**Hand-over note: customer visit, compact handling arm**

The customer builds machine-tending cells and sells them through regional integrators. They need their own compact six-axis industrial arm to load lathes and small presses. They plan 2,000 a year.

**Work**
- Payload 7 kg. Reach 703 mm, from shoulder axis to wrist centre.
- Hard moves put 320 N on the tool flange, all day.
- Travel from base to flange, at least: ±150°, −90/+120°, −180/+60°, ±240°, ±115°, ±300°.
- Speeds in the same order, at least: 250, 210, 270, 360, 360 and 500°/s.
- Repeatability 0.03 mm.

**Room**
- The wrist enters between chuck and turret: 130 mm wide at most.
- Shoulder at most 280 mm wide, because arms stand side by side.
- At most 1 m high with the upper arm upright and the forearm level.
- Two people lift it: 60 kg at most.

**Must fit**
- Floor pedestals with four M12 on a 180 mm square.
- Grippers to ISO 9409-1-31.5-4-M5.
- The customer's control cabinet: 200 V three-phase servo supply, 24 V, and position data by RS-485.
- Four air lines at 5 bar, ten user signals and Ethernet, all available close to the wrist. No lead or hose may hang outside the arm; chips and door edges tear them off.

**Surroundings and service**
- Indoors, dusty, IP40. Fine dust settles on the base.
- If power fails, the arm must stay where it is. An operator must be able to free it by hand with the cabinet live.
- It must know its position after a long shutdown.
- After a crash, the integrator's technician must be able to put the shoulder or elbow end stop right on site, without taking the arm apart.

**Design reasoning**

**1. What the load asks of each axis**

With the arm stretched, the flange is 703 + 82 = 785 mm from axis 2.

- Axis 2, holding: 7 kg × 9.81 × 0.785 = 54 N m. The links add about 80 N m by my mass estimate. The drive is rated at 178.
- Axis 2, hard move: 320 N × 0.785 = 251 N m of the 459 peak. The rest doesn't accelerate the links equally hard at full stretch, so the controller must slow that pose.
- Axis 1: the same 251 N m sideways, against 433.
- Axis 3: 320 × 0.435 = 139 N m, against 204. Here and on axis 1 the links' inertia comes on top, and has still to be worked out.
- Axes 4 and 5: 320 × 0.082 = 26 N m, against 34 and 29. By my estimate the tilting parts' own mass adds about 2 N m on axis 5, which leaves it almost nothing in hand.
- Axis 6: 11 N m rated holds 7 kg at 160 mm off its axis.

**2. One cheek carries, the other houses cables**

A fork with a bearing in each cheek would be stiffer. But the axis 2 drive is 201 mm long from output face to motor tail, and the gap between the cheeks is 126 mm. It can't enter a one-piece fork. So the lower arm slides onto a load-bearing left cheek, and a bolted housing then closes the right side. The same holds at the elbow.

The left cheek must therefore be a box. Its inner wall is 8 mm thick and its outer wall 7, 29 mm over both at the shoulder. In the lower arm an 8 mm web carries the inner wall down into the neck.

**3. Strain-wave reducers that are also the main bearings**

Repeatability calls for little backlash, and separate main bearings would widen a shoulder that is held to 280 mm. Each link hangs on its reducer's crossed roller ring.

Axis 1 is the hardest case. It takes axis 2's peak torque, plus 1,260 N acting 206 mm above the rollers: 459 + 260 = 719 N m. The ring, 126 mm in pitch diameter, is to allow 760. Axes 2 to 4 see 433, 200 and 150 N m, against 535, 230 and 187.

Motors are 750, 750, 400 and three of 100 W, with ratios of 101, 121, 101, 50, 80 and 50. All run near 5,000 rpm at top speed; axis 1, for example, at 48 rpm × 101 = 4,850. Each has a brake and a multi-turn encoder.

Eight M8 hold each of the outputs of axes 1 and 2: 8 × 27 kN × 0.15 × 27.5 mm = 890 N m. A dowel keeps each link's zero.

**4. A wrist that passes 130 mm**

A motor in line with axis 5 loses at once. The motor is 90 mm long and the tilt body 56 wide, 146 mm before any reducer. So motor 5 lies across the fork, 99 mm behind the axis, and drives by a 6 mm toothed belt. The fork is 118 mm over its covers.

Motor 6 sits inside the tilt body and passes through axis 5, which keeps the flange only 82 mm from that axis.

On axis 4 an in-line motor would block the middle, where the hoses must go. It sits above the axis, with a 24 to 36 tooth belt to a hollow reducer. Peak belt pull is 34 N m / 50 / 17.2 mm = 40 N before losses.

**5. Leads that roll instead of twisting**

Twelve strands cross each of axes 1 to 3 in U-shaped loops round the motors; at axis 1 an earth lead lies among them. A loop's bend rolls half as far as its joint turns, so its length stays constant. At the bundle's middle the bend radii are 35, 26 and 24 mm; the tightest strand has 16. Acetal troughs guide the loops.

A hollow axis 1 would give a straighter path, but would put a belt on the most heavily loaded tilting joint. I keep the motor central.

Coiled flexible circuits cross axes 4 and 5. Axis 4 needs 542° / 360° = 1.5 turns between stops; its coil is specified for 2.

**6. Stops that can be changed on site**

On axes 2 and 3 a steel block passes through the left cheek from outside and meets a segment on the reducer. Peak torque presses it with 459 / 0.061 = 7.5 kN on axis 2 and 3.5 kN on axis 3. A full-speed hit bends the block. It comes out under the left cover with two M4 screws.

On axis 1 a lug meets a sleeved post. Axis 4 turns more than once, so a loose ring is caught between a dog and a buffered segment. At peak torque a buffer as wide as the segment would take 850 N on 40 mm², and 21 MPa crushes rubber. So a steel toe beside each buffer lets it be squeezed by a fifth, and then takes the load: 34 N m / 0.038 m = 895 N on 20 mm², 45 MPa.

**7. Keeping dust out**

A radial lip seal closes axis 1, with a raised ring above it and purge air between, which needs a fifth air supply at 0.45 bar. Face seals close axes 2 and 3. Radial seals on hardened sleeves close axes 4 and 5. The side covers have 1 mm nitrile gaskets, squeezed to 0.8; the top cover has a bead of sealant.

**8. Making it, at 2,000 a year**

- Links and cable housings: A356 gravity die castings with sand cores, hardened to T6. The cores give closed boxes; the shapes need draft and stock on machined faces.
- Side covers and top cover: A380 die castings, 2 to 3 mm thick, with the seam as parting line.
- Cable guard and troughs: moulded acetal, drawn straight along the axis.
- Adapters, shaft, collar, flange and seal rings: turned. The adapters of axes 1 to 3 are steel; the wrist's is aluminium, for mass.
- Stops of axes 2 to 4: laser-cut C45; the two blocks are milled where they fit or strike. The post of axis 1 is turned.
- Plates: laser cut. Cable brackets and oval plates, several per arm, are blanked. Gaskets are die cut.
- Bought: motors, reducers, belts, pulleys, seals, coil cassettes, sockets, fittings and battery. The 100 W motors need a special length, the reducers special lengths and flanges.

**9. Assembly and service**

1. Lower motor 1 and its adapter into the base; add reducer, cable guard, lip seal and base ring.
2. Lower the swing on, screw it to the output from above, and close its lid.
3. Build drive 2 into the lower arm, slide the arm onto the left cheek, and fit stop block and cable housing.
4. Repeat at the elbow.
5. Add the extender with axis 4, then drive shaft, stop ring, coil and fork.
6. Fit reducer 5, tilt body, axis 6, motor 5 and its belt, then the fork's cable housing and the second coil.
7. Plug in board, battery and sockets; test; close the covers.

The harness is drawn on link by link before each is closed. Belt 5, the battery and the stop blocks of axes 2 and 3 are reached under left covers.

**10. Check against the brief**

- Reach: met, 350 + √(351² + 42²) = 703.5 mm.
- Payload of 7 kg: met in holding torque with its centre up to 100 mm in front of the flange; axis 5 then holds 68.7 N × 0.182 m = 12.5 N m of its rated 15. At 320 N its peak of 29 N m, less 2 for the tilting parts, reaches only 84 mm from the axis, 2 mm in front of the flange, so an offset load must move more gently. That leaves hard moves with a real gripper open: the customer must say where its load's centre lies, and axis 5 may need a stronger drive.
- 320 N all day: **not met**. I estimate 94 MPa at the swing's milled stop opening, against a fatigue limit taken as 90. So before production the left cheek needs more metal round that opening, enough to bring the stress clearly below the limit, and then a fatigue test. The cheek is already solid for 16 mm beside the opening and 6 mm under it, so where that metal can stand, and how much it takes, has to be worked out. Motor heat and reducer life aren't shown either: axis 5's 26 N m is above its rated 15, so both must be calculated from the customer's work cycle.
- Travel: met, ±170, −100/+135, −200/+70, ±270, ±130 and ±360°.
- Speed: met by the drive ratings, 288, 240, 300, 400, 405 and 600°/s.
- Repeatability: to be tested. Stiffness is the price of single cheeks: 320 N sideways may move the tool about 3 mm through swing and lower arm alone. If it doesn't settle to 0.03 mm after a hard move, the cheeks need thicker walls.
- Wrist width: met, 118 mm, if the covers face chuck and turret; across the outlets it is 131 mm, before plugs.
- Shoulder width: met, 252 mm over the oval plates' screws; the stop lug sweeps a circle of 277 mm as axis 1 turns, which leaves only 3.
- Height: met, 872 mm over the top plate's screws.
- Mass: met, specified at 52 kg. My tally of the links is nearer 53; to be weighed.
- Pedestal, gripper and cabinet: met, with 13.5 mm foot holes on the 180 mm square, the ISO flange, and a position board that reports by RS-485.
- Air, signals and Ethernet: met as far as the outlets on the fork, with all runs inside. From there the gripper's own leads pass axes 5 and 6 outside; the customer must say whether that will do, or a way through the wrist has to be found. Hose life in the twist of axis 4, and Ethernet through its coil, are to be tested.
- IP40: to be tested.
- Staying put: every motor has a brake; holding torque is to be tested. Freeing it by hand: **not met** safely. A button on the base releases all brakes together, so the arm must be supported first; if it isn't, it drops on whoever is under it. Before production it must be changed to open one chosen brake at a time, in short pulses, so that a link sinks in small steps. The selector, a separate feed for each brake and the length of the pulses have to be worked out with the customer, whose cabinet feeds the brakes.
- Position after shutdown: a battery keeps the turn counts; its life is to be tested.
- Stop repair on site: met on axes 2 and 3 if only the block is bent. A damaged segment means opening the joint, so it is to be tested that a full-speed hit spares it.

Other weak spots: axis 1's roller ring has only 5% in hand, and its maker must confirm the rating. Axes 5 and 6 have no mechanical stops. Past its range axis 5 can drive the wrist's collar into the fork, so it needs a stop, still to be designed. A full-speed hit on the axis 4 stop is to be tested. The model doesn't yet have the extra metal round the swing's stop opening or the release that opens one brake at a time.

design.py (build123d, millimetres) builds the pieces and their assembly, and ends with product, the parts list, where each made piece names the folder of its shop programs. Its other words: bodies: what moves as one, the first standing still; joins: how the copies of a body hold; joints: a tree, each at 0 in the pose drawn; couples: gears, screws, belts and cables; followers: pushed along until they touch; cables: drawn only; order: each copy with the way it comes from, and how far; show: about six seconds of the product at work; stands: false if it is held, hung or bolted down; mounted: what a wall, door or bench holds; pushed: stays until it is moved on; yearly: how many are made in a year; spec: the ratings, loads, sizes and flows of such a product; drives: what moves each axis; tools: tool points with their payload; unit: two parts of one bought reducer or screw. Part 1 of 5:

FILE: design.py
"""Each link is built in its own frame, X forward, Y to the robot's left, Z up. The left cheeks bear the load; the right ones house the cables."""

import math
from collections import defaultdict
from functools import cache
from typing import NamedTuple

from build123d import *


# ---------------------------------------------------------------- axes
SHOULDER_Z = 399
ARM_LENGTH = 350
ELBOW_OFFSET = 42
WRIST_X = 351
FLANGE_X = 82
POSE = {2: -24, 3: 7.4}
RANGE = {1: (-170, 170), 2: (-100, 135), 3: (-200, 70), 4: (-270, 270), 5: (-130, 130), 6: (-360, 360)}
# Axes 1 to 4 meet buffered stops just past these ranges.
SPEED = {1: 288, 2: 240, 3: 300, 4: 400, 5: 405, 6: 600}
RATIO = {1: 101, 2: 121, 3: 101, 4: 50, 5: 80, 6: 50}
TORQUE = {1: (178, 433), 2: (178, 459), 3: (87, 204), 4: (16, 34), 5: (15, 29), 6: (11, 23)}  # rated and peak at the joint, N m

# ---------------------------------------------------------------- common sizes
WALL, COVER_WALL = 6, 3
DRAFT, CHEEK_DRAFT, LINER_DRAFT = (math.tan(math.radians(angle)) for angle in (1.5, 2, 0.6))
RAW = 7  # a casting's shapes run this far past its machined faces, so that they hold the stock
FIT = 0.04  # comes off the diameter of a spigot
LEAD_IN = 0.5
GASKET, GASKET_GAP = 1, 0.8  # free and squeezed
SCOOP_FLOOR = 4  # metal under a cover screw's head
DRUM_Y, BOSS_Y, CHEEK_Y = 59.5, 61.5, 63  # a drum's end face, the seal face opposite, and the cheek round it
DRUM_CROWN = 1.6  # a drum is this much larger in its middle, for draft
CHEEK_FLOOR_Y = 71
CHEEK_WALL = {2: (85, 92, 63), 3: (83, 90, 50)}  # the outer wall that closes a left cheek to a box: from y, to y, and its hub's radius
FACE_SEAL, FACE_SEAL_SQUEEZE = (3.2, 2.5, 1.6), 0.2  # groove: width, depth, and land outside it; the squeeze of each wall
DOWEL, PIN_FIT = (4, 12), 0.02  # a pin's hole is reamed this much under where it is pressed in, and over where it slips
OUTPUT_DOWELS = {6: 16, 3: 8}  # diameter: length, half of it in each piece
WASHERS = {6: (6.4, 12, 1.6), 8: (8.4, 16, 1.6)}  # ISO 7089, hardened
SPOT_STOCK = 2  # on a cored face that is machined
PANEL_NUTS = {8: (0.75, 10, 2), 10: (1, 14, 3), 12: (1, 17, 4), 16: (1.5, 19, 2.8), 20: (1.5, 24, 3), 24: (1.5, 27, 3)}  # pitch, flats, height
PITCH = {2.5: 0.45, 3: 0.5, 4: 0.7, 5: 0.8, 6: 1, 8: 1.25, 12: 1.75}
CLEAR = {2.5: 2.9, 3: 3.4, 4: 4.5, 5: 5.5, 6: 6.6, 8: 9, 12: 13.5}
HEAD = {2.5: 4.5, 3: 5.5, 4: 7, 5: 8.5, 6: 10, 8: 13, 12: 18}
KEY = {2.5: 2, 3: 2.5, 4: 3, 5: 4, 6: 5, 8: 6, 12: 10}
SINK = {2.5: 5, 3: 6, 4: 8, 5: 10, 6: 11, 8: 14}
X, Y, Z = Vector(1, 0, 0), Vector(0, 1, 0), Vector(0, 0, 1)


def around(d, angles):
    """Points on a circle: so many at even steps, or at the given angles."""
    angles = [360 * k / angles for k in range(angles)] if isinstance(angles, int) else angles
    return [(d / 2 * math.cos(math.radians(a)), d / 2 * math.sin(math.radians(a))) for a in angles]


def grid(us, vs):
    return [(u, v) for u in us for v in vs]


def on_x(x, points, z=0):
    return [Vector(x, u, v + z) for u, v, *_ in points]


def on_y(y, points, z=0, x=0):
    return [Vector(u + x, y, v + z) for u, v, *_ in points]


def on_z(z, points):
    return [Vector(u, v, z) for u, v, *_ in points]


def radial(r, angle, z=0, x=0):
    """A cover screw on a round end: its place, and the way in which its scoop opens."""
    return x + r * math.cos(math.radians(angle)), z + r * math.sin(math.radians(angle)), angle


# ---------------------------------------------------------------- bought drives
class Motor(NamedTuple):
    watts: int
    side: float
    corner_d: float
    length: float
    flange: float
    pilot: float
    pcd: float
    bolt: int
    shaft: float
    shaft_length: float
    bearing: tuple  # bore, outside, width
    grams: int


class Gear(NamedTuple):
    size: int
    flange_d: float
    body_d: float
    body: float  # from the output face to the flange
    flange: float
    pilot_d: float
    pilot: float
    bolts: list
    bolt: int
    out_d: float
    out: float  # thickness of the output ring
    proud: float
    out_bolts: list
    out_bolt: int
    out_bore: float
    grams: int
    kind: str
    bearing: tuple  # crossed rollers: pitch diameter, half diagonal, allowed tilting moment in N m
    dowel: tuple  # in the output: diameter, circle, angle
    inputs: tuple = ()  # the ball bearings of its own input shaft, in the lid and in the output: bore, outside, width, depth under the output face


class Adapter(NamedTuple):
    plate: float
    spigot_d: float
    spigot: float
    play: float
    ring: tuple  # O-ring toward the reducer: bore, cord
    motor_ring: tuple  # and toward the motor
    ties: list  # screws that hold it on the reducer
    tie: int
    feet: tuple = ()  # screws of its own into the link, where the reducer's do not reach that


class Stop(NamedTuple):
    segment: tuple  # bore, outside, thickness
    foot: float  # a narrow segment stands on a longer foot of this diameter
    middle: float  # its angle on the reducer's flange
    bolts: tuple  # angles from there of the flange screws that hold it
    sink: float


class StopBlock(NamedTuple):
    across: float
    circle: float
    plate: float  # thickness of its blank, and of its head
    buffer: float  # thickness


class Pulley(NamedTuple):
    teeth: int
    bore: float
    flange: tuple  # diameter, thickness
    hub: tuple  # diameter, length
    screws: tuple  # its set screws: their length, and their place along the axis
    grams: int


class Trough(NamedTuple):
    bore: float  # over the motor and its leads
    d: float
    floor_y: float
    notch: tuple  # angles between which the harness and the motor's leads leave it


# The motors are of a short series, with tooth-wound stators. At rated torque the shear in their air gaps is 21, 20 and 15 kPa
MOTOR_750 = Motor(750, 80, 104, 130, 8, 70, 90, 5, 19, 35, (20, 42, 12), 3100)
MOTOR_400 = Motor(400, 60, 80, 120, 7, 50, 70, 4, 14, 30, (15, 32, 9), 1700)
MOTOR_100 = Motor(100, 38, 51, 90, 4, 30, 46, 3, 8, 18, (10, 19, 5), 520)  # made to order, to the length that the wrist has room for
MOTOR_SOCKETS = (5, 8)  # from a motor's tail to its socket block, and to the leads that enter it
MOTOR_HOLES, MOTOR_SCREWS = (45, 135, 225, 315), {5: 16, 4: 14, 3: 8}
SHAFT_FLAT = 0.5
TOOL_PCD, TOOL_PILOT, TOOL_RECESS, TOOL_THICK = 31.5, 40, 20, 10  # ISO 9409-1-31.5-4-M5
# Each link hangs on the crossed roller ring of its reducer alone, so axes 1 to 4 have units with a large one. The greatest tilting moments
# are 720 N m on axis 1 (the peak torque of axis 2, and 1260 N at that axis, 206 mm over the rollers), 433 on axis 2, 200 on axis 3 and 150 on axis 4.
# All six are made to order in their lengths and flanges
GEAR_32B = Gear(32, 158, 106, 34, 18, 90, 4, around(147, 12), 6, 78, 20, 4, around(55, 8), 8, 26, 4200, "hat", (126, 6, 760), (6, 66, 22.5))
GEAR_32 = Gear(32, 138, 106, 39, 15, 90, 4, around(125, 12), 6, 78, 20, 4, around(55, 8), 8, 26, 3600, "hat", (106, 5, 535), (6, 66, 22.5))
GEAR_25 = Gear(25, 107, 80, 31, 13, 72, 4, around(96, 12), 5, 58, 17, 4, around(42, 8), 6, 20, 1700, "hat", (80, 4, 230), (6, 48, 22.5))
GEAR_17H = Gear(17, 90, 90, 3, 14, 60, 19.5, around(82, 12), 3, 40, 14, 3, around(30, 6), 4, 19, 950, "hollow shaft", (70, 3, 187), (3, 30, 90),
                ((25, 37, 7, 28.5), (25, 32, 4, 15)))
GEAR_17F = Gear(17, 70, 56, 10, 4, 54, 3, around(63, 12), 3, 36, 7.5, 1, around(26, 8), 3, 12, 350, "flat", (42, 2.2, 64), (3, 29, 22.5),
                ((12, 21, 5, 14), (8, 16, 5, 3)))
GEAR_17W = Gear(17, 62, 62, 15, 9, 47, 1.5, around(55, (30, 70, 110, 150, 210, 250, 290, 330)), 3, 38, 8, 1,
                around(TOOL_PCD, [22.5 + 45 * k for k in range(8)]), 2.5, 10, 450, "flat", (44, 2.5, 64), (3, TOOL_PCD, 270))
RING_GAP = 0.3  # a bearing's turning ring lies this far behind the fixed one
FLANGE_SCREWS = {1: 30, 2: 40, 3: 35, 4: 20}  # lengths, by axis
ADAPTER_32B, FOOT_SINK = Adapter(12, 110, 7, 0.14, (102, 2), (74, 2), [], 0, around(125, 12)), 6.5
ADAPTER_32 = Adapter(10, 110, 7, 0.14, (102, 2), (74, 2), around(125, range(15, 360, 90)), 4)
ADAPTER_25 = Adapter(8, 84, 9, FIT, (80, 1.5), (53, 2), around(96, range(15, 360, 90)), 3)
ADAPTER_17 = Adapter(8, 51, 1.5, FIT, (), (33, 1.5), [], 3)
UNIT_32B, UNIT_32 = (GEAR_32B, ADAPTER_32B, MOTOR_750), (GEAR_32, ADAPTER_32, MOTOR_750)
UNIT_25, UNIT_17 = (GEAR_25, ADAPTER_25, MOTOR_400), (GEAR_17W, ADAPTER_17, MOTOR_100)
MOTOR_SEAL = (12, 4.5)  # the oil seal in a motor's pilot: its diameter over the journal's, and its width
OUTPUT = {1: 236, 2: 83, 3: 80, 4: 153, 5: 28, 6: FLANGE_X - TOOL_THICK}  # each reducer's output face, along its axis
HUB_WALL = {1: 14, 2: 9, 3: 9}
REDUCERS = {1: ("Reducer 32 base", GEAR_32B), 2: ("Reducer 32 shoulder", GEAR_32), 3: ("Reducer 25", GEAR_25), 4: ("Reducer 17 hollow", GEAR_17H),
            5: ("Reducer 17 flat", GEAR_17F), 6: ("Reducer 17 wrist", GEAR_17W)}
END_CAP = (5, 0.5)  # width and interference of the cap that keeps the grease behind a reducer's output bore

# End stops of axes 2 to 4: a steel segment under the reducer's flange screws
STOPS = {2: Stop((108, 138, 15), 0, 270, (-30, 0, 30), 11), 3: Stop((82, 128, 10), 107, 345, (-45, -15, 15, 45), 9), 4: Stop((72, 92, 10), 0, 0, (-30, 0, 30), 6)}
OVERRUN = {2: 2, 3: 2, 4: 1}  # degrees past the range
SEGMENT_SEAT, FOOT_MARGIN = 5, 9  # metal under a screw's head; degrees of foot past the last screw
# On axes 2 and 3 the segment meets a steel block that goes through the cheek from outside, so that it can be checked and renewed under the cover.
# A rubber buffer lies shut in a notch at each side of the block's nose. It is squeezed by a fifth at most: then the segment lands on the steel toe
# below it, which bears the drive's peak torque (7.5 and 3.5 kN) at 210 and 150 MPa. A hit at full speed bends the block, which is then changed
STOP_BLOCKS = {2: StopBlock(12, 122, 15, 10), 3: StopBlock(8, 117, 12, 6)}
BLOCK_SHANK, BLOCK_NOSE, BLOCK_HEAD = 44, (26, 10), (68, 8)  # along the stop's circle; along, and out of the cheek; along, and thick
BLOCK_SCREWS, BLOCK_PLAY, BLOCK_SUNK, BLOCK_MARGIN = (-29, 29), 0.1, 1.5, 3  # the head lies sunk in a recess that is larger by the margin
BUFFER, BUFFER_PROUD, BUFFER_TIGHT, BLOCK_TOE = (7.5, 11, 1.6), 1.5, 0.3, 3  # the notch: width, height, corner
# Axis 4 turns more than once: a loose ring rides on the drive shaft, until its arm is caught between a dog on the reducer's output
# and one of the two buffers that are bonded to the segment's ends
BUFFER_4 = 12  # degrees
TOE_4 = (80, BUFFER_4 / 5)  # the segment's steel toe inside each buffer: its outside diameter, and the degrees by which the buffer stands proud of it
DOG, DOG_ANGLE, DOG_SCREWS, DOG_SEAT = (51, 69, 8), 40, around(60, (-12, 12)), 4.7
STOP_RING, STOP_RING_Z, STOP_ARM, STOP_ARM_D = (44.3, 50, 5), 0.5, 20, 88


def shoulder(unit):
    """From a reducer's output face to the face of its adapter that bears on the link."""
    return unit[0].body + unit[0].flange + unit[1].plate


# toothed belts, 3 mm pitch
BELT_PITCH, BELT_BACK, BELT_LAND = 3, 0.8, 0.38
BELT_TOOTH = [(0.3, 1.12), (0.62, 0.9), (0.82, 0.55), (0.87, 0.2), (1.05, 0)]
GROOVE_R, GROOVE_SUNK, GROOVE_TIP = 0.91, 0.37, 0.3  # HTD 3M
HOLLOW_SHAFT, BELT_WIDTH = 25, 6
PULLEYS = {"Axis 4 motor pulley": Pulley(24, MOTOR_100.shaft, (26, 0.8), (18, 5), (5, 6), 9),
           "Axis 4 gear pulley": Pulley(36, HOLLOW_SHAFT, (38, 6), (), (6, -6.5), 17), "Axis 5 pulley": Pulley(40, MOTOR_100.shaft, (41, 0.8), (), (6, 0), 21)}
BELT_4 = dict(teeth=60, n1=PULLEYS["Axis 4 gear pulley"].teeth, n2=PULLEYS["Axis 4 motor pulley"].teeth, centres=44.63)
# Belt 5 is allowed 67 N. The axis's peak torque pulls it with 32 N, and the motor's peak current with 50.
BELT_5 = dict(teeth=106, n1=PULLEYS["Axis 5 pulley"].teeth, n2=PULLEYS["Axis 5 pulley"].teeth, centres=99)
BELT_4_X, BELT_5_Y = 106.3, 51.5
MOTOR_4_X, MOTOR_5_Y = 98, 37
BRACKET, BRACKET_SLOTS, BRACKET_SLIDE = (38, 60, 3), grid((-12, 12), (-25, 25)), 3

# ---------------------------------------------------------------- base
FOOT, FOOT_CORNER, FOOT_TOP = 210, 15, (24, 15)
FOOT_BOLTS, FOOT_SEAT_Z, FOOT_WASHER = grid((-90, 90), (-90, 90)), 15, (13, 24, 2.5)  # M12 on a square of 180
ANCHOR_Z = FOOT_SEAT_Z + FOOT_WASHER[2]
FOOT_PINS = [(72, 96), (-72, -96)]  # 6 H7, through
BASE_R, BASE_TOP, BASE_BLEND = (109, 114.5), 217, 5
BASE_WALL, BASE_FLOOR = 8.5, 14
BOX_X, BOX_Y, BOX_Z, BOX_CHAMFER = -158, 68, (14, 214), 13
PEDESTAL_R, PEDESTAL_HEAD, PEDESTAL_BOSS = (55.5, 63), (70, 8), (13, 22)  # the head is a thin flange with a boss under each screw
UNDER_RECESS, BOTTOM_COVER = (180, 6), (136, 2)
BOTTOM_SCREWS = around(119, MOTOR_HOLES)
LIP_SEAL, LIP_SEAL_Z = (190, 210, 10), 186
BASE_RING, BASE_RING_Z = (211, 218, 14), 207
# The cable guard is a ring-shaped trough for the axis 1 loop. Its floor carries the lower run. Where the bend never rolls, the floor rises
# to a shelf that carries the upper run
GUARD_D, GUARD_WALL, GUARD_FLANGE, GUARD_FLOOR_Z, GUARD_PIN = (159, 197), 2.5, 4, 40.5, (0, 102.5)
GUARD_PLAY = 1.5  # in the base's bores, for the scatter of a moulding of this size
GUARD_ROUND = GUARD_WALL / 2  # in its inside corners; outside they have one wall more
SHELF_Z, SHELF_ANGLES, SHELF_RAMP, SHUT_OFF = 110.5, (136, 290), (15, 30), 3  # the ramp: length, degrees; the lean of the ends, in degrees
PURGE_X, PURGE_Y, PURGE_Z = -120, 38, 199
LOOP_BRACKET, LOOP_BOSS = (-58, 44, 28), 18  # where the harness is tied before its loop
POST_X, POST, POST_Z = -136, (20, 22), BOX_Z[1] - 1
POST_SUNK, POST_BOSS, POST_SLEEVE = 14, (34, 12), 26  # in its bore; its boss's width, and depth of thread
BOX_SPOT, BOX_SPOT_SIZE = (-125, 36, BOX_Z[1] - 2), (12, 3, 2)  # a round flat on the box: its diameter, and its centre hole's diameter and depth
BUTTON_XZ, PAD, PAD_TOP, PAD_HEIGHT = (-127, 164), (60, 58), (22, 20), (8, 16)
PAD_LAND = (64, 62, 7, 2)  # width, height, corner, proud of the box
PAD_Y = BOX_Y + PAD_LAND[3]
PLATE_THICK = 5
PLATE_BACK = BOX_X - GASKET_GAP
PLATE_FACE = PLATE_BACK - PLATE_THICK
PLATE_SCREWS = [*grid((-61, 61), (28, 110, 192)), (0, 22), (24, 206), (-24, 206)]
POWER_AT, POWER_WINDOW, POWER_SCREWS = (26, 66), (26, 46), grid((-14, 14), (-29, 29))
ROUND_SOCKETS, BASE_M12, AIR_UNIONS = [(26, 140), (-26, 106)], (-26, 58), [*((y, 180) for y in (-33, -11, 11, 33)), (PURGE_Y, PURGE_Z - 1)]
PLATE_BRACKET, EARTH_AT = (-26, 142), [(-26, 34), (-44, 36)]
EARTH_TAG, EARTH_WASHER = (4.3, 8, 1.5, 9), (4.3, 8, 0.5)  # hole, outside, thickness, reach; the serrated washer under it
ZERO_MARK, NOTCH = (3, 12), 6  # width, length to each side of the seam; the length on the other axes

# ---------------------------------------------------------------- swing
SWING_Z, SWING_FLOOR, SWING_SEAM, SWING_LEDGE = 218, 272, 93, 261.5
SWING_RIM = [(118, SWING_Z - RAW), (121, 253), (126, 490)]  # radius, height: the covers continue this cone
SWING_SIDE = [(150, 200, 8), (150, 214, 8), (86, 287, -23), (0, SHOULDER_Z, 82), (-112, 297, -26), (-150, 228, 8), (-150, 200, 8)]  # x, z, radius; hollow where negative
SWING_COVER_SIDE = [(38.5, 281.3, 19), (0, SHOULDER_Z, 79), (-57, 281.3, 19)]
SWING_BEVEL = [(SWING_SEAM + GASKET_GAP, 0), (100, 1), (108, 4), (118, 8.5), (128, 14)]  # y, inset
SWING_FACET = (0.8, 1.1, 0.4)  # the band along a cover's front edge falls back by so much a millimetre at its foot and round axis 2, and rises
SWING_SCREWS = [radial(72, 90, SHOULDER_Z), radial(72, 30, SHOULDER_Z), radial(72, 150, SHOULDER_Z), (65, 360, -10), (52, 290, -10), (-70.5, 350, 180),
                (-69, 290, 180)]
SLOT_FILLET = 8
LUG_X, LUG_Y, LUG_Z = 138, 9, (223, 249)
SKIRT_D, SKIRT_Z = 221, 228
SWING_ROOM_R, SWING_ROOM_Z = (50, 84), 254
LID, LID_Z, LID_SCREWS, LID_WELL = (96, 2), 269, around(84, 2), 74
SEAL_RING_BORE, SEAL_RING_FLANGE, SEAL_RING_SCREWS = 184, (219, 4), around(202, 6)
SWING_SPLIT_Y, SWING_SPLIT_Z = -52, 235
SWING_SPLIT_SCREWS, SWING_SPLIT_SEAT, SWING_SPLIT_PINS = grid((-95, -82, 82, 95), (245,)), -62, grid((-58, 58), (262,))
OVAL, OVAL_SCREWS, OVAL_Y, OVAL_Z = (44, 18, 3), [(-13, 0), (13, 0)], 121, 246
SHOULDER_DRUM_R, SHOULDER_PASS_R = 76, 68
SWING_BRACKETS, SWING_EARTH, SWING_SLOT = [(-24.5, 300), (24.5, 300)], (-48, 318), (50, 20, -79.5)
SWING_WINDOW = (-9, 300, 36, 20)  # in the cheek's outer wall, for its core: x, z, width, height
LOOP_HANGER, HANGER_AT, HANGER_SCREWS = (22, 25, 91, 2), (65, 205), grid((0,), (-5.5, 5.5))  # width, reach, leg, sheet; radius, angle
BRACKET_Y = -76

# ---------------------------------------------------------------- lower arm
ARM_ROWS = [  # z, rear, front, half width, bevel along x, bevel along y
    (8, -73, 44, 52, 14, 14), (54, -74, 44, 52, 14, 14), (70, -74, 32, 52, 14, 14), (86, -74, 24, 51, 14, 14), (104, -74, 21, 51, 14, 14),
    (118, -75, 20, 60, 14, 15), (130, -75, 19, 75, 13, 17), (140, -75, 19, 88, 13, 19), (151, -75, 19, 98, 12, 21), (164, -75, 19, 102, 12, 22),
    (185, -75, 23, 107, 12, 24), (203, -75, 32, 110, 12, 25), (219, -75, 44, 112, 13, 26), (244, -75, 59, 112, 13, 26), (286, -75, 70, 112, 13, 26),
    (330, -75, 75, 112, 13, 26), (ARM_LENGTH, -75, 75, 112, 13, 26)]
ARM_CROWN, ARM_SIDE_R, ARM_COVER_LAND, ARM_COVER_REAR = 2, 800, 1.2, -70.8
ARM_SEAM, ARM_CROTCH, ARM_RIM_Z, NECK_BLEND, CROTCH_BLEND = 93, 190, 172, 15, 15
LUG_RELIEF = [(12, 144), (17, 148), (46, 148), (52, 153)]  # half width, distance from axis 2: the crotch's edge clears the swing and its lug
ARM_SCREWS = [radial(65, 90, ARM_LENGTH), radial(65, 15, ARM_LENGTH), radial(65, 165, ARM_LENGTH), (60, 287, -8), (-65, 287, 180), (29, 215, -38),
              (-64, 215, 180), (5, 163, 0), (-61, 163, 180)]
ARM_SPLIT_Y, ARM_SPLIT_Z = -53, 120
ARM_SPLIT_SCREWS, ARM_SPLIT_SEAT = grid((-56, 3), (180,)), -63
ARM_SPLIT_LOW, ARM_SPLIT_PINS = grid((-54, -27, 0), (129,)), grid((-62, 7), (152,))
ARM_WINDOW = (-47, -6, 139, 182)  # x, z
BOARD_COVER, BOARD_X, BOARD_Z, BOARD_WINDOW = (72, 100, 2), -71.5, 132, (52, 78, 6.5)
BOARD_PLUGS = {"controller": (-12, -26), "encoder 1": (0, -26), "encoder 2": (12, -26), "encoder 3": (-12, 26), "encoder 4": (0, 26), "wrist": (12, 26),
               "battery": (19, 12)}
BOARD_CORNER, BOARD_HOLE_D = 2, 3.2
BOARD_COVER_SCREWS, BOARD, BOARD_HOLES, STANDOFF = grid((-31, 31), (-44, 0, 44)), (48, 72, 1.6), grid((-20, 20), (-32, 32)), 8
BATTERY, BATTERY_XZ, BATTERY_Y, STRAP, STRAP_SCREWS = (44, 52, 15), (-16, 240), CHEEK_WALL[3][1], (20, 1), [(-32, 0), (32, 0)]
ELBOW_DRUM_R, ELBOW_PASS_R = 71, 58
ARM_BRACKETS = [(-48.5, 225), (0.5, 225)]
CHEEK_WINDOW = (-22, 192, 30, 22)  # in the cheek's outer wall, for its core and the battery's leads: x, z, width, height
WEB_WINDOW = (-28, 166, 34, 24)  # likewise in the web under the cheek's inner wall
ROOT_PAD, ROOT_PAD_Y = [(14, 150), (6, 170), (10, 190), (27, 215), (60, 215)], 40  # doubles the front wall at the cheek's root: x, z; from y
# The loops of axes 2 and 3 roll in moulded troughs. The inner wall covers the motor; the outer one bridges the joint's gap and both bores' edges
TROUGHS = {2: Trough(92, 131.6, -15.5, (105, 210)), 3: Trough(72, 111.6, -19.5, (32, 210))}
TROUGH_WALL, TROUGH_ENDS_Y, TROUGH_NOTCH, TROUGH_PLAY = 2, (-96, -CHEEK_FLOOR_Y), 30, 0.4  # the inner and the outer wall's end; the notch's depth
TROUGH_SCREW_ANGLES, DRUM_BRACKET_ANGLE = (240, 320), 195  # of the ledges in each drum
LEDGE_WIDTH = {2: 12, 3: 10}  # little thicker than the wall that feeds them in the die
CABLE_BRACKET = (16, 16, 22, 1.5)  # width, foot, leg, sheet

# ---------------------------------------------------------------- elbow housing and extender
HOUSING_SIDE = [(230, 25.5, 36), (221, 54.7, 36), (107, -3, 120), (-60, 79, 38), (-28, -2, 40)]
FOREARM_BEVEL = [(40, 1), (45.5, 2.6), (50.5, 6.3), (54.7, 12.5), (58, 20), (60.5, 28)]  # y, inset
HOUSING_Y, HOUSING_LEAN = 58.3, 1
EXTENDER_X, SEAM_X, SEAM_GAP = 126, 189, 2
TOP_Z, TOP_SLOPE, TOP_FRONT = 80, 22, 86
TOP_SCREWS = [(-2, 51.5, 90), (-2, -51.5, -90), (68, 35, 90), (68, -35, -90), (-90, 28, 180), (-90, -28, 180)]  # along the slope, across it, way out
LAMP_AT, LAMP_D, TOP_FACE_Z = (-38, -22), 26, 117
LAMP_PAD = 4  # metal under the lamp
OVAL_TOP_X, OVAL_TOP_Z = 111, 118
EXTENDER_SCREWS, EXTENDER_SEAT, EXTENDER_PINS = grid((-39, 39), (-40, 40)), 140, grid((-46, 46), (-22,))
EXTENDER_PLATE, EXTENDER_BORE, FORK_SEAL = 10, 93, (80, 96, 7)
TAIL_SLOT, TAIL_Z, TERMINAL_WINDOW, TERMINAL_Z = (26, 9, 3), -50.5, (24, 9, 3), -26.5  # ways for the cassette's two plugs, under axis 4
SHAFT_D, SHAFT_NECK, SHAFT_COLLAR, SHAFT_SPIGOT, HOSE_GUARD, HOSE_GUARD_FLANGE = 44, 40, 48, (22, 3), (18, 16, 100), (22, 2)
COIL_FLAT, COIL_KEY = (18.5, 170), (4, 18.5, 6)  # what turns the coils: a flat (radius, from x) and a keyway (width, radius, depth)
CASE_TERMINAL, COIL_TERMINAL = (-12, 12, -44.5, -37, 0, 14), (-10, 10, TERMINAL_Z - 4, TERMINAL_Z + 4, 20.4, 44)
# A spiral of 1 mm between a hub of 43 and a wall of 75 gives 2.1 turns from tight to slack; axis 4 needs 1.5 between its stops.
CASSETTE_4, CASSETTE_4_HUB, CASSETTE_4_X, CASSETTE_4_CIRCLE, CASSETTE_4_ANGLES = (78, 20), 43, 160, 84, (-15, 15)  # screwed to the stop segment
CASSETTE_4_SCREWS = around(CASSETTE_4_CIRCLE, [90 + angle for angle in CASSETTE_4_ANGLES])
WRIST_SOCKET, WRIST_SOCKET_AT, WRIST_SOCKET_SCREWS = (20, 24, 14), (36, -36, -22), grid((-14, 14), (0,))  # on a ledge under the top cover's seat

# ---------------------------------------------------------------- fork and wrist
FORK_X, FORK_REAR_WALL, FORK_SEAM, FORK_Y, FORK_COVER_WALL = SEAM_X + SEAM_GAP, 10, 45, 59, 2
FORK_SIDE = [(WRIST_X, 0, 50.5), (150, 0, 59.5)]
FORK_SCREWS = [(204, 49.5, 90), (204, -49.5, -90), (286, 46, 90), (286, -46, -90), radial(43, 35, x=WRIST_X), radial(43, -35, x=WRIST_X)]
FORK_CHEEK_Y, FORK_BOSS = 35, (40, 29)  # radius, y
CROTCH = [(287.5, 0), (287, 20), (252, 62)]  # x, z
FORK_ROOM_Y, FORK_ROOM_Z, FORK_WINDOW = (-24, 29), 47, (230.5, 273.5, 21)
FORK_SPLIT_SCREWS, FORK_SPLIT_SEAT, FORK_SPLIT_PINS = grid((210, 255), (-35, 35)), -40, grid((232,), (-38, 38))
FORK_PASS = (204, 276, 21)  # x, half height
PLUG_D = 40
SLOPE_PLUGS = [(12, 10, 0, 27), (6, 6, 17, 15)]  # flush screw plugs in the crotch's upper slope: thread, length, y, and how far up the slope
SLEEVES, SLEEVE_FIT = {4: (75, FORK_SEAL[0], 9), 5: (40, 45, 9)}, 0.03  # the hard tracks on which the seals of axes 4 and 5 run
OUTLET, OUTLET_X, OUTLET_Z, OUTLET_WINDOW = (52, 64, 4), 226, 58, (38, 48)
OUTLET_TOP = OUTLET_Z + GASKET_GAP + OUTLET[2]
OUTLET_SCREWS, OUTLET_AIR, OUTLET_M12 = grid((-22, 22), (-28, 28)), [(-12, y) for y in (-18, -6, 6, 18)], [(8, -12), (8, 12)]
TILT_SIDE = [(0, 0, 34), (-45, 14, 13), (-45, -14, 13)]
TILT_NOSE, TILT_HUB, TILT_WALL = (64, 62), (SLEEVES[5][0], 34, 37), 4.5  # hub: outside, bore, y
NOSE_RELIEF = 0.3  # under the spigot of motor 6's adapter, which bears on the nose's face alone
TILT_CAVITY, TILT_MOUTH = [(-53.5, 38, 28), (-40, 43, 43)], (40, 4, 11)  # cored: from x, width, height; milled round the motor's flange: side, corner, depth
TILT_SEAL, CASSETTE_5, CASSETTE_5_SCREWS, CASSETTE_5_POCKET = (SLEEVES[5][1], 55, 6), (58, 11), around(66, (90, 270)), 76
COLLAR_D, COLLAR_BACK, COLLAR_STEP, COLLAR_FRONT, COLLAR_BORE = (65, 68), 48, 63, 75.5, 40.6


# ================================================================ shapes that the pieces are built from
def block(x0=-600, x1=600, y0=-600, y1=600, z0=-600, z1=600):
    return Solid.make_box(x1 - x0, y1 - y0, z1 - z0, Plane((x0, y0, z0)))


def rod(d, start, way, length, d_end=None):
    plane = Plane(Vector(start), z_dir=way)
    return Solid.make_cylinder(d / 2, length, plane) if d_end is None else Solid.make_cone(d / 2, d_end / 2, length, plane)


def spun(profile, at=(0, 0, 0), way=Z):
    """A profile of (radius, height) turned about an axis."""
    return Solid.revolve(Face(Wire.make_polygon([(r, 0, h) for r, h in profile])), 360, Axis.Z).moved(Plane(Vector(at), z_dir=way).location)


def prism(points, way):
    return Solid.extrude(Face(Wire.make_polygon(points)), way)


def rounded(plane, w, h, r, height):
    face = Face.make_rect(w, h)
    return Solid.extrude(plane * face.fillet_2d(r, face.vertices()), plane.z_dir * height)


def one(shape):
    """The largest solid that a cut leaves."""
    solids = shape.solids()
    return solids[0] if len(solids) == 1 else max(solids, key=lambda solid: solid.volume)


def machined(way, level):
    """All that lies beyond a machined face. A casting's blank takes the same shape with stock in its place."""
    return Solid.extrude(Face.make_rect(1400, 1400, Plane(way * level, z_dir=way)), way * 700)


def wedge(angles, z, wall=0):
    """All that lies between two angles and under the height z, with ends that lean in; with a wall, its top and its second end lie so much further out."""
    first, second = (X.rotate(Axis.Z, angle) * math.cos(math.radians(SHUT_OFF)) - Z * math.sin(math.radians(SHUT_OFF)) for angle in (angles[0] + 90, angles[1] - 90))
    return machined(first, first.Z * z) & machined(second, second.Z * z - wall) & block(z1=z + wall)


def outline(circles, y, inset=0):
    """A side outline at y, drawn like a belt round circles (x, z, radius)."""
    count, edges = len(circles), []
    heads = [math.atan2(b[1] - a[1], b[0] - a[0]) + math.asin((a[2] - b[2]) / math.dist(a[:2], b[:2])) for a, b in zip(circles, circles[1:] + circles[:1])]

    def point(k, head):
        x, z, r = circles[k % count]
        return x + (r - inset) * math.sin(head), y, z - (r - inset) * math.cos(head)

    for k, (_, _, r) in enumerate(circles):
        turn = (heads[k] - heads[k - 1]) % math.tau - (math.tau if r < 0 else 0)
        edges.append(Edge.make_three_point_arc(point(k, heads[k - 1]), point(k, heads[k - 1] + turn / 2), point(k, heads[k])))
        edges.append(Edge.make_line(point(k, heads[k]), point(k + 1, heads[k])))
    return Wire(edges)


def slab(circles, steps, wall=0, ruled=True):
    """A body lofted across the robot through one outline, set in by each step (y, inset); with a wall, the room inside it."""
    wires = []
    for k, (y, inset) in enumerate(steps):
        before, after = steps[max(k - 1, 0)], steps[min(k + 1, len(steps) - 1)]
        lean = 0 if ruled or k == 0 else math.atan2(after[1] - before[1], abs(after[0] - before[0]))
        wires.append(outline(circles, y - math.copysign(wall * math.sin(lean), y), inset + wall * math.cos(lean)))
    return Solid.make_loft(wires, ruled)


def forearm(circles, wall=0):
    """The forearm's section, drafted in the middle and bevelled toward both sides."""
    y, inset = FOREARM_BEVEL[0]
    sides = [slab(circles, [(side * y, inset) for y, inset in FOREARM_BEVEL], wall, ruled=False) for side in (1, -1)]
    return one(slab(circles, [(-y, inset), (0, 0), (y, inset)], wall).fuse(*sides))


def tongue(plane, u, v, angle, width, low, high, draft=0.0, length=22):
    """A round-ended bar that runs out of a wall: a screw's scoop, or its boss."""
    place, wires = plane * Pos(u, v) * Rot(0, 0, angle), []
    for h in (low, high):
        r = width / 2 + draft * (h - low)
        corners = [(0, -r, h), (length, -r, h), (length, r, h), (0, r, h)]
        wires.append(place * Wire([*(Edge.make_line(a, b) for a, b in zip(corners, corners[1:])),
                                   Edge.make_three_point_arc(corners[3], (-r, 0, h), corners[0])]))
    return Solid.make_loft(wires, True)


def facing(at, way, x=None):
    """A place whose z points the given way."""
    return Plane(Vector(at), x_dir=x or (Y if abs(way.X) > 0.9 else X - way * way.X), z_dir=way).location


def side_plane(y, x=0, z=0):
    """A side seam: the plane's own x and y are the link's x and z, and its z points to the right."""
    return Plane((x, y, z), x_dir=X, z_dir=-Y)


def rim_bosses(screws, width, y0, y1):
    return [tongue(side_plane(max(y0, y1)), *screw, width, 0, abs(y1 - y0)) for screw in screws]


def slot(floor, fillet, half=CHEEK_Y):
    """The gap between two cheeks, drafted to the front and the rear."""
    wires = []
    for x in (-170, 0, 170):
        y, z, bulge = half + abs(x) * CHEEK_DRAFT, floor - abs(x) * CHEEK_DRAFT, fillet * (1 - math.sqrt(0.5))
        points = [(x, y - fillet, z), (x, y - bulge, z + bulge), (x, y, z + fillet), (x, y, 560)]
        right = [(x, -b, c) for _, b, c in points]
        lines = [(points[2], points[3]), (points[3], right[3]), (right[3], right[2]), (right[0], points[0])]
        wires.append(Wire([Edge.make_three_point_arc(*points[:3]), *(Edge.make_line(*pair) for pair in lines[:3]), Edge.make_three_point_arc(*right[2::-1]),
                           Edge.make_line(*lines[3])]))
    return Solid.make_loft(wires, True)


def even(rows, count):
    """Rows at even steps, on curves that pass through the given ones without overshooting."""
    steps = [math.hypot(b[0] - a[0], max(abs(v - u) for u, v in zip(a[1:4], b[1:4]))) for a, b in zip(rows, rows[1:])]
    rates = [[(v - u) / h for u, v in zip(a, b)] for a, b, h in zip(rows, rows[1:], steps)]
    slopes = [rates[0], *([2 * p * q / (p + q) if p * q > 0 else 0 for p, q in zip(a, b)] for a, b in zip(rates, rates[1:])), rates[-1]]
    out = []
    for i in range(count):
        s, k = i * sum(steps) / (count - 1), 0
        while k < len(steps) - 1 and s > steps[k]:
            s, k = s - steps[k], k + 1
        t, h = s / steps[k], steps[k]
        out.append([(1 + 2 * t) * (1 - t) ** 2 * a + t * (1 - t) ** 2 * h * p + t * t * (3 - 2 * t) * b + t * t * (t - 1) * h * q
                    for a, b, p, q in zip(rows[k], rows[k + 1], slopes[k], slopes[k + 1])])
    return out


# ================================================================ round machined features, shared by the pieces, their screws and their programs
class Cut(NamedTuple):
    kind: str  # tap, drill, ream, bore or notch
    at: list  # the mouths
    way: Vector  # out of the metal
    d: float
    depth: float
    pitch: float = 0
    through: bool = False
    above: float = 0  # a bore also clears this much above its mouth
    inner: float = 0  # a bore leaves a spigot of this diameter standing
    fit: bool = False

    @property
    def drill_d(self):
        return {"tap": round(self.d - self.pitch + 0.01, 1), "ream": round(self.d - 0.2, 1)}.get(self.kind, self.d)

    @property
    def drill_depth(self):
        return self.depth + (0 if self.through else {"tap": 2 * self.pitch, "ream": 1}.get(self.kind, 0))

    def profile(self):
        r, core = self.d / 2, self.drill_d / 2
        if self.kind == "bore":
            mouth = [(r, -LEAD_IN), (r + LEAD_IN, 0)] if self.fit and not self.inner else [(r, self.above)]
            spigot = [(self.inner / 2 - LEAD_IN, 0), (self.inner / 2, -LEAD_IN)] if self.fit and self.inner else [(self.inner / 2, mouth[-1][1])]
            return [(self.inner / 2, -self.depth), (r, -self.depth), *mouth, *spigot]
        if self.through:
            return [(0, -self.depth), (r, -self.depth), (r, self.above), (0, self.above)]
        step = [(core, -self.depth), (r, -self.depth)] if core < r else []
        return [(0, -self.drill_depth), (core, -self.drill_depth), *step, (r, self.above), (0, self.above)]


def tapped(at, way, m, depth, pitch=None, **more):
    return Cut("tap", at, way, m, depth, pitch or PITCH[m], **more)


def drilled(at, way, d, depth, **more):
    return Cut("drill", at, way, d, depth, through=True, **more)


def reamed(at, way, d, depth, **more):
    return Cut("ream", at, way, d, depth, **more)


def bored(at, way, d, depth, **more):
    return Cut("bore", at if isinstance(at, list) else [Vector(at)], way, d, depth, **more)


def seated(at, way, d, height=40):
    """A spot face or counterbore whose floor is at the given points."""
    return bored(at, way, d, 0, above=height)


def zero_mark(at, way, depth=NOTCH):
    """A notch in the edge of a joint's seam. It lines up with the one opposite when the axis stands at zero"""
    return Cut("notch", [Vector(at)], way, ZERO_MARK[0], depth, above=2)


def dowel_at(gear):
    return around(gear.dowel[1], [gear.dowel[2]])


def dowel_hole(gear, at, way, fit=-PIN_FIT, depth=0):
    """The hole of the dowel that clocks a link to its reducer: blind, or through a wall of the given depth. It is tight, unless the fit says otherwise."""
    d = gear.dowel[0]
    return reamed(at, way, d + fit, depth or OUTPUT_DOWELS[d] / 2 + (fit > 0), through=depth > 0)


def machine(cuts):
    """Takes the features out of the part that is being built."""
    for group in ([cut] for cut in cuts if cut.kind == "bore"), [[cut for cut in cuts if cut.kind != "bore"]]:
        for some in group:
            if some:
                add([spun(cut.profile(), at, cut.way) for cut in some for at in cut.at], mode=Mode.SUBTRACT)


def turn(profile):
    """Revolves a profile of (radius, height) in the part that is being built."""
    revolve(Face(Wire.make_polygon([(r, 0, h) for r, h in profile])), Axis.Z)


def ring_profile(bore, d, z0, z1, edge=LEAD_IN):
    a, b = bore / 2, d / 2
    return [(a + edge, z0), (b - edge, z0), (b, z0 + edge), (b, z1 - edge), (b - edge, z1), (a + edge, z1), (a, z1 - edge), (a, z0 + edge)]


def trough_middle(axis):
    """The radius on which the harness lies."""
    return round((TROUGHS[axis].bore + TROUGHS[axis].d) / 4)


def drum_seat(axis, angle, inward=0):
    """A place on a ledge in a drum, with x pointing away from the axis."""
    return facing(on_y(TROUGHS[axis].floor_y, around(2 * (trough_middle(axis) - inward), [angle]))[0], -Y, X.rotate(Axis.Y, -angle))


def drum_bracket(axis):
    """The seat of the bracket that holds the harness on the moving side of its loop."""
    return drum_seat(axis, DRUM_BRACKET_ANGLE, 2.5)


def drum_seats(axis):
    return [drum_bracket(axis), *(drum_seat(axis, angle) for angle in TROUGH_SCREW_ANGLES)]

def drum_cuts(axis, unit, drum_r):
    """A drum's seat for its drive unit, the room of its stop, the grooves of both face seals, its trough's seat, its ledges' holes and its zero mark."""
    gear, adapter, _ = unit
    seat, (width, depth, land), stop_d = OUTPUT[axis] - shoulder(unit), FACE_SEAL, STOPS[axis].segment[1]
    stop_room = [bored((0, DRUM_Y, 0), Y, stop_d + 1, DRUM_Y - OUTPUT[axis] + gear.body + 0.5)] * (stop_d > gear.flange_d)
    return [*stop_room, bored((0, DRUM_Y, 0), Y, gear.flange_d + 1, DRUM_Y - seat), bored((0, seat, 0), Y, adapter.spigot_d, 2 * gear.bolt + 2, fit=True),
            tapped(on_y(seat, gear.bolts), Y, gear.bolt, 2 * gear.bolt + 2, through=True),
            *(bored(side * Y * DRUM_Y, side * Y, 2 * (drum_r - land - DRUM_CROWN), depth, inner=2 * (drum_r - land - DRUM_CROWN - width)) for side in (1, -1)),
            bored((0, -DRUM_Y, 0), -Y, TROUGHS[axis].d + TROUGH_PLAY, 10),
            tapped([seat.position for seat in drum_seats(axis)], -Y, 4, 8), zero_mark((DRUM_CROWN - drum_r - 0.8, DRUM_Y, 0), Y)]


def drum_room(axis, unit, drum_r):
    """The cored room in a drum, with 2 mm left in its bores."""
    gear, adapter, _ = unit
    seat, mouth, neck = OUTPUT[axis] - shoulder(unit), gear.flange_d / 2 - 1.5, adapter.spigot_d / 2 - 2
    back, inside, pass_r = seat - 2 * gear.bolt - 2, drum_r - WALL - 1, TROUGHS[axis].d / 2 - SPOT_STOCK
    return spun([(0, 80), (mouth, 80), (mouth, seat + 2), (neck, seat + 2), (neck, back), (inside - 2, back), (inside, back - 2), (inside, -46), (pass_r, -52),
                 (pass_r, -80), (0, -80)], way=Y)


def drum_ledges(axis):
    return [tongue(Plane(seat), 0, 0, 0, LEDGE_WIDTH[axis], -12, 0, length=28) for seat in drum_seats(axis)]


def drum(r):
    end = DRUM_Y + RAW
    return spun([(0, -end), (r - end * DRAFT, -end), (r, 0), (r - end * DRAFT, end), (0, end)], way=Y)


def stop_span(axis):
    """The degrees between a block's middle at the two ends of its travel, across the segment; on axis 4, those of the segment with its buffers."""
    travel = RANGE[axis][1] - RANGE[axis][0] + 2 * OVERRUN[axis]
    return 720 - travel - DOG_ANGLE - 2 * STOP_ARM if axis == 4 else 360 - travel


def block_plane(axis, z, y):
    """Through a cheek's stop block at the given y, with x pointing away from the axis. In the middle of the range the block is opposite the segment."""
    out = X.rotate(Axis.Y, STOPS[axis].middle + sum(RANGE[axis]) / 2 + 180)
    return Plane(out * STOP_BLOCKS[axis].circle / 2 + Y * y + Z * z, x_dir=out, z_dir=Y)


def block_seat(axis, z, height=0):
    """The face under a stop block's head."""
    return block_plane(axis, z, CHEEK_WALL[axis][1] - BLOCK_SUNK + height)


def block_screws(axis, z, height=0):
    return [block_seat(axis, z, height).from_local_coords((0, along)) for along in BLOCK_SCREWS]


def block_way(axis):
    """The way through a cheek for a stop block's shank: across, along, corner, depth."""
    across = STOP_BLOCKS[axis].across
    return across, BLOCK_SHANK, across / 2 - 0.5, block_seat(axis, 0).origin.Y - BOSS_Y


def block_recess(axis):
    return STOP_BLOCKS[axis].plate + BLOCK_MARGIN, BLOCK_HEAD[0] + BLOCK_MARGIN, 3.5, BLOCK_SUNK + 1


def block_room(axis, z):
    """The recess for a stop block's head, and the way for its shank with a lead-in."""
    seat, (across, along, corner, depth) = block_seat(axis, z), block_way(axis)
    rims = [(Face.make_rect(across + 2 * more, along + 2 * more, seat.offset(more - LEAD_IN)), corner + more) for more in (0, LEAD_IN)]
    lead_in = Solid.make_loft([rim.fillet_2d(r, rim.vertices()).outer_wire() for rim, r in rims], True)
    return [rounded(seat, *block_recess(axis)), lead_in, rounded(seat, across, along, corner, -depth - 1)]


def cheek_cuts(axis, gear, z):
    """A left cheek's seat for a reducer's output, with its dowel's hole, and the holes of the stop block's screws."""
    output, seat = OUTPUT[axis], OUTPUT[axis] + HUB_WALL[axis]
    lip = output - gear.proud + 1
    return [bored((0, BOSS_Y, z), -Y, gear.body_d + 1, lip - BOSS_Y), bored((0, lip, z), -Y, gear.out_d + FIT, output - lip, fit=True),
            dowel_hole(gear, on_y(output, [(u, -v) for u, v in dowel_at(gear)], z), -Y, depth=HUB_WALL[axis]),
            seated([Vector(0, seat, z)], Y, gear.out_d - 2, 6), drilled(on_y(seat, gear.out_bolts, z), Y, CLEAR[gear.out_bolt], HUB_WALL[axis]),
            tapped(block_screws(axis, z), Y, 4, 9.5)]


def cheek_core(axis, gear, z):
    """The part of a cheek's core that forms the recess for the reducer."""
    lip, r = OUTPUT[axis] - gear.proud - 1, gear.body_d / 2 - 1.5
    return spun([(0, BOSS_Y - 22), (r, BOSS_Y - 20), (r, lip), (gear.out_bore / 2, lip), (gear.out_bore / 2, 100), (0, 100)], (0, 0, z), Y)


def cheek_metal(axis, gear, z, window):
    """What a left cheek's core leaves standing: the hub, the stop block's boss, and the outer wall up to the hub"""
    (inner, outer, r), (x, level, w, h) = CHEEK_WALL[axis], window
    seat, pad = OUTPUT[axis] + HUB_WALL[axis] + SPOT_STOCK, gear.out_d / 2 + 2
    hub = spun([(0, 60), (r, 60), (r, outer), (pad + 2, outer), (pad, seat), (0, seat)], (0, 0, z), Y)
    wall = block(y0=inner, y1=outer, z1=z - 20) - rounded(side_plane(outer + 1, x, level), w, h, h / 2 - 1, outer - inner + 2)
    across, along, *_ = block_recess(axis)
    return [hub, rounded(block_plane(axis, z, 60), across + 2 * BLOCK_MARGIN, along + 2 * BLOCK_MARGIN, 8, outer - 60), wall]


def seal_boss(r, z, side, face):
    return rod(2 * r, (0, side * (BOSS_Y - RAW), z), side * Y, 2 * RAW) - face(-side * Y, -BOSS_Y)


def cover_shell(outer, room, plane, screws, m, wall, floor=SCOOP_FLOOR):
    """A die-cast cover's outside with its scoops and holes, and the room in it with its bosses."""
    scoops = [tongue(plane, *screw, HEAD[m] + 1.2, floor, 60, 2 * DRAFT) for screw in screws]
    holes = [rod(CLEAR[m], plane.from_local_coords((u, v, -1)), plane.z_dir, floor + 2, CLEAR[m] + 0.25) for u, v, _ in screws]
    bosses = [tongue(plane, *screw, HEAD[m] + 0.4 + 2 * min(wall, 2.5), -6, 60, 2 * DRAFT) for screw in screws]
    return one(outer.cut(*scoops).cut(*holes)), one(room.cut(*bosses))


def side_cover(outer, room, y, screws, m, wall, floor=SCOOP_FLOOR):
    return cover_shell(outer, room, Plane((0, y, 0), x_dir=X, z_dir=Y), [(x, -z, -angle) for x, z, angle in screws], m, wall, floor)


def make_cover(shell, side=1):
    with BuildPart() as cover:
        add(shell[0])
        add(shell[1], mode=Mode.SUBTRACT)
        if side < 0:
            mirror(about=Plane.XZ, mode=Mode.REPLACE)
    return cover.part


def make_gasket(outer, room, y, screws, m):
    """Cut to a cover's seam; it lies flat, with the link's z as its y."""
    sheet = Face.make_rect(1400, 1400, side_plane(y))
    seam = max(((outer & sheet).faces()[0] - room).faces(), key=lambda face: face.area)
    with BuildPart() as gasket:
        extrude(side_plane(y).to_local_coords(seam), GASKET, dir=(0, 0, 1))
        machine([drilled(on_z(GASKET, screws), Z, CLEAR[m], GASKET)])
    return gasket.part


# ================================================================ base
PEDESTAL_TOP = OUTPUT[1] - shoulder(UNIT_32B)
GUARD_SEAT, GUARD_PIN_SUNK = LIP_SEAL_Z - GUARD_FLANGE, DOWEL[1] - GUARD_FLANGE + 0.5
BASE_BORES = [
    bored((0, 0, BASE_TOP), Z, BASE_RING[1], BASE_TOP - BASE_RING_Z, fit=True), bored((0, 0, BASE_RING_Z), Z, LIP_SEAL[1], BASE_RING_Z - GUARD_SEAT, fit=True),
    bored((0, 0, GUARD_SEAT), Z, GUARD_D[1] + GUARD_PLAY, GUARD_SEAT - PEDESTAL_TOP, fit=True),
    bored((0, 0, PEDESTAL_TOP), Z, ADAPTER_32B.spigot_d, 10, fit=True), bored((0, 0, 0), -Z, *UNDER_RECESS)]
FOOT_SEATS = [seated(on_z(FOOT_SEAT_Z, pair), Z, 24.5, 9) for pair in (FOOT_BOLTS[::3], FOOT_BOLTS[1:3])]
BASE_CUTS = [
    tapped(on_z(PEDESTAL_TOP, ADAPTER_32B.feet), Z, GEAR_32B.bolt, 17), seated([Vector(POST_X, 0, POST_Z)], Z, POST_SLEEVE + 1, 5),
    bored((POST_X, 0, POST_Z), Z, POST[0], POST_SUNK, fit=True), tapped([Vector(POST_X, 0, POST_Z - POST_SUNK)], Z, 8, POST_BOSS[1], through=True),
    seated([Vector(BOX_SPOT)], Z, BOX_SPOT_SIZE[0], 3), bored(BOX_SPOT, Z, *BOX_SPOT_SIZE[1:]), tapped(on_x(BOX_X, PLATE_SCREWS), -X, 4, 9)]
BASE_JIG = [
    drilled(on_z(0, FOOT_BOLTS), -Z, CLEAR[12], FOOT_TOP[0]), tapped(on_z(UNDER_RECESS[1], BOTTOM_SCREWS), -Z, 4, 7.5),
    reamed(on_z(0, FOOT_PINS), -Z, 6, FOOT_TOP[0], through=True), reamed(on_z(GUARD_SEAT, [GUARD_PIN]), Z, DOWEL[0] - PIN_FIT, GUARD_PIN_SUNK),
    tapped([Vector(BUTTON_XZ[0], PAD_Y, BUTTON_XZ[1])], Y, 12, PAD_Y - BOX_Y + WALL + 1, 1, through=True),
    drilled([Vector(PURGE_X, PURGE_Y, PURGE_Z)], -X, 4.2, 24), tapped([Vector(PURGE_X, PURGE_Y, PURGE_Z)], -X, 5, 7), tapped([Vector(LOOP_BRACKET)], -X, 4, 8)]
ZERO_MARK_Y = BASE_R[1] - 1.5


def box_outline(inset=0):
    """The rear box as seen from behind, drafted to both sides."""
    y, low, high, cut = BOX_Y - inset, BOX_Z[0] + inset, BOX_Z[1] - inset, BOX_CHAMFER - inset * 0.6
    half = [(y - 4, low + 1.2), (y, low + 5.2), (y, high - 1.2 - cut), (y - cut, high - 1.2)]
    return [(0, low), *half, (0, high), *((-u, v) for u, v in half[::-1])]


def base_body(face=machined):
    with BuildPart() as base:
        turn([(0, -RAW), (BASE_R[0] - 0.2, -RAW), (BASE_R[1] + 0.2, BASE_TOP + RAW), (0, BASE_TOP + RAW)])
        add(prism(on_x(BOX_X - RAW, box_outline()), X * 100))
        fillet(base.edges(Select.NEW), BASE_BLEND)
        with BuildSketch(side_plane(PAD_Y, *BUTTON_XZ)):
            RectangleRounded(*PAD_LAND[:3])
        extrude(amount=PAD_LAND[3] + 1, taper=-10)
        half, drafted = FOOT / 2, FOOT / 2 - 1.5
        plan = Face(Wire.make_polygon(on_z(-RAW, [(half, 0), (drafted, half), (-drafted, half), (-half, 0), (-drafted, -half), (drafted, -half)])))
        plan = plan.fillet_2d(FOOT_CORNER, [corner for corner in plan.vertices() if abs(corner.Y) > 1])
        root = Vector(BASE_R[0], 0, FOOT_TOP[0] - 0.5)
        slope = Face(Wire.make_polygon([(0, 0, -RAW), (150, 0, -RAW), (150, 0, FOOT_TOP[1]), root, root + Z * 10, Z * (root.Z + 10)]))
        add(Solid.extrude(plan, Z * 40) & Solid.revolve(slope.fillet_2d(BASE_BLEND, [slope.vertices().sort_by_distance(root)[0]]), 360, Axis.Z))
        add([face(-Z, 0), face(Z, BASE_TOP), face(-X, -BOX_X)], mode=Mode.SUBTRACT)
        add(rounded(side_plane(ZERO_MARK_Y + 5, 0, BASE_TOP), ZERO_MARK[0], 2 * ZERO_MARK[1], 1.49, 5), mode=Mode.SUBTRACT)
    return base.part


def base_room():
    """The ring-shaped room of the cable loop, the pedestal's bore and the rear box"""
    (bore, stem), (head, height), top = PEDESTAL_R, PEDESTAL_HEAD, PEDESTAL_TOP + 2
    low, high, throat = BASE_R[0] - BASE_WALL, BASE_R[1] - BASE_WALL - 2, (GUARD_D[1] + GUARD_PLAY) / 2 - SPOT_STOCK
    mouth, under = LIP_SEAL[1] / 2 - 2, UNDER_RECESS[0] / 2 - 2
    with BuildPart() as room:
        turn([(0, -25), (under, -25), (under, UNDER_RECESS[1] - 2), (bore, UNDER_RECESS[1] - 2), (bore, top - 12), (bore - 2.5, top - 11), (bore - 2.5, top),
              (head, top),
              (head, top - height), (stem, top - height - 3), (stem, BASE_FLOOR + 4), (stem + 4, BASE_FLOOR), (low - 4, BASE_FLOOR), (low, BASE_FLOOR + 4),
              (high, top - 10), (throat, top + 1), (throat, GUARD_SEAT + 2), (mouth, GUARD_SEAT + 2), (mouth, BASE_TOP + 25), (0, BASE_TOP + 25)])
        r, deep = PEDESTAL_BOSS[0] / 2, PEDESTAL_BOSS[1]
        add([spun([(0, 2), (r, 2), (r, deep), (0, deep + r)], at, -Z) for at in on_z(top, ADAPTER_32B.feet)], mode=Mode.SUBTRACT)
        box = prism(on_x(BOX_X - 25, box_outline(WALL + 1)), X * 108) - rod(2 * BASE_R[1] - 4, (0, 0, top - 12), Z, 80) - block(x0=PURGE_X, y0=PURGE_Y - 9,
                y1=PURGE_Y + 9, z0=PURGE_Z - 8)
        box -= tongue(Plane.XY, POST_X, 0, 0, POST_BOSS[0], POST_Z - POST_SUNK - POST_BOSS[1], BOX_Z[1], length=28)
        bosses = [tongue(Plane((BOX_X - 30, 0, 0), x_dir=Y, z_dir=X), y, z, (0 if y > 0 else 180) if abs(y) > 30 else (90 if z > 100 else -90), 11, 0, 45)
                  for y, z in PLATE_SCREWS]
        add(one(box.cut(*bosses)))
        add(rounded(Plane((-70, 0, 62), x_dir=Y, z_dir=X), 44, 64, 14, 22))
        add(tongue(Plane((LOOP_BRACKET[0], 0, 0), x_dir=Y, z_dir=X), *LOOP_BRACKET[1:], -90, LOOP_BOSS, 0, 36) - rod(2 * bore + 2, (0, 0, 0), Z,
                60) - block(z1=BASE_FLOOR - 2), mode=Mode.SUBTRACT)
    return room.part


def make_base():
    with BuildPart() as base:
        add(base_body())
        add(base_room(), mode=Mode.SUBTRACT)
        machine(BASE_BORES + FOOT_SEATS + BASE_CUTS + BASE_JIG)
    return base.part


def make_flat(sketch, thick, cuts=()):
    """A piece that is cut from sheet."""
    with BuildPart() as plate:
        extrude(sketch, thick, dir=(0, 0, 1))
        machine(cuts)
    return plate.part


def disc(d, holes, hole_d):
    with BuildSketch() as sketch:
        Circle(d / 2)
        with Locations(holes):
            Circle(hole_d / 2, mode=Mode.SUBTRACT)
    return sketch.sketch


def panel(w, h, r, holes, hole_d):
    with BuildSketch() as sketch:
        RectangleRounded(w, h, r)
        with Locations(holes):
            Circle(hole_d / 2, mode=Mode.SUBTRACT)
    return sketch.sketch


def make_bottom_cover():
    return make_flat(disc(BOTTOM_COVER[0], BOTTOM_SCREWS, CLEAR[4]), BOTTOM_COVER[1])


def make_bottom_gasket():
    return make_flat(disc(BOTTOM_COVER[0], BOTTOM_SCREWS, CLEAR[4]) - Face(Wire.make_circle(PEDESTAL_R[0] - 2)), GASKET)


PLATE_SOCKETS = [("Signal socket", ROUND_SOCKETS[:1], 24), ("Position socket", ROUND_SOCKETS[1:], 20), ("M12 socket", [BASE_M12], 16), ("Air inlet", AIR_UNIONS, 10)]
POWER_HOLES = [(POWER_AT[0] + u, POWER_AT[1] + v) for u, v in POWER_SCREWS]
CONNECTOR_CUTS = [*(tapped(on_z(PLATE_THICK, at), Z, m, PLATE_THICK, PANEL_NUTS[m][0], through=True) for _, at, m in PLATE_SOCKETS),
                  *(tapped(on_z(PLATE_THICK, at), Z, m, PLATE_THICK, through=True) for at, m in ((POWER_HOLES, 3), ([PLATE_BRACKET, *EARTH_AT], 4)))]


def connector_sketch():
    with BuildSketch() as sketch:
        Polygon(*box_outline(), align=None)
        fillet([corner for corner in sketch.vertices() if abs(corner.X) > 1], 4)
        with Locations(PLATE_SCREWS):
            Circle(CLEAR[4] / 2, mode=Mode.SUBTRACT)
        with Locations(POWER_AT):
            RectangleRounded(*POWER_WINDOW, 3, mode=Mode.SUBTRACT)
    return sketch.sketch


def make_connector_plate():
    return make_flat(connector_sketch(), PLATE_THICK, CONNECTOR_CUTS)


def make_connector_gasket():
    with BuildSketch() as sketch:
        Polygon(*box_outline(), align=None)
        fillet([corner for corner in sketch.vertices() if abs(corner.X) > 1], 4)
        Polygon(*box_outline(WALL + 0.5), align=None, mode=Mode.SUBTRACT)
        with Locations(PLATE_SCREWS):
            Circle(5)
            Circle(CLEAR[4] / 2, mode=Mode.SUBTRACT)
    return make_flat(sketch.sketch, GASKET)


def guard_shell():
    """The rubber pad round the brake release button: its outside, and the hollow under it."""
    def pyramid(wall, low):
        sizes = [(PAD[0], PAD[1], 6, low), (PAD[0] - 1.5, PAD[1] - 1.5, 6, PAD_HEIGHT[0] - wall * 0.6), (*PAD_TOP, 6, PAD_HEIGHT[1] - wall)]
        faces = [(Face.make_rect(w - 2 * wall, h - 2 * wall, Plane.XY.offset(z)), r - wall / 2) for w, h, r, z in sizes]
        return Solid.make_loft([face.fillet_2d(r, face.vertices()).outer_wire() for face, r in faces], True)

    return pyramid(0, 0) - rod(12.2, (0, 0, -1), Z, 30), pyramid(4, -1) - rod(20, (0, 0, -2), Z, 30, 22)


def make_button_guard():
    return make_cover(guard_shell())
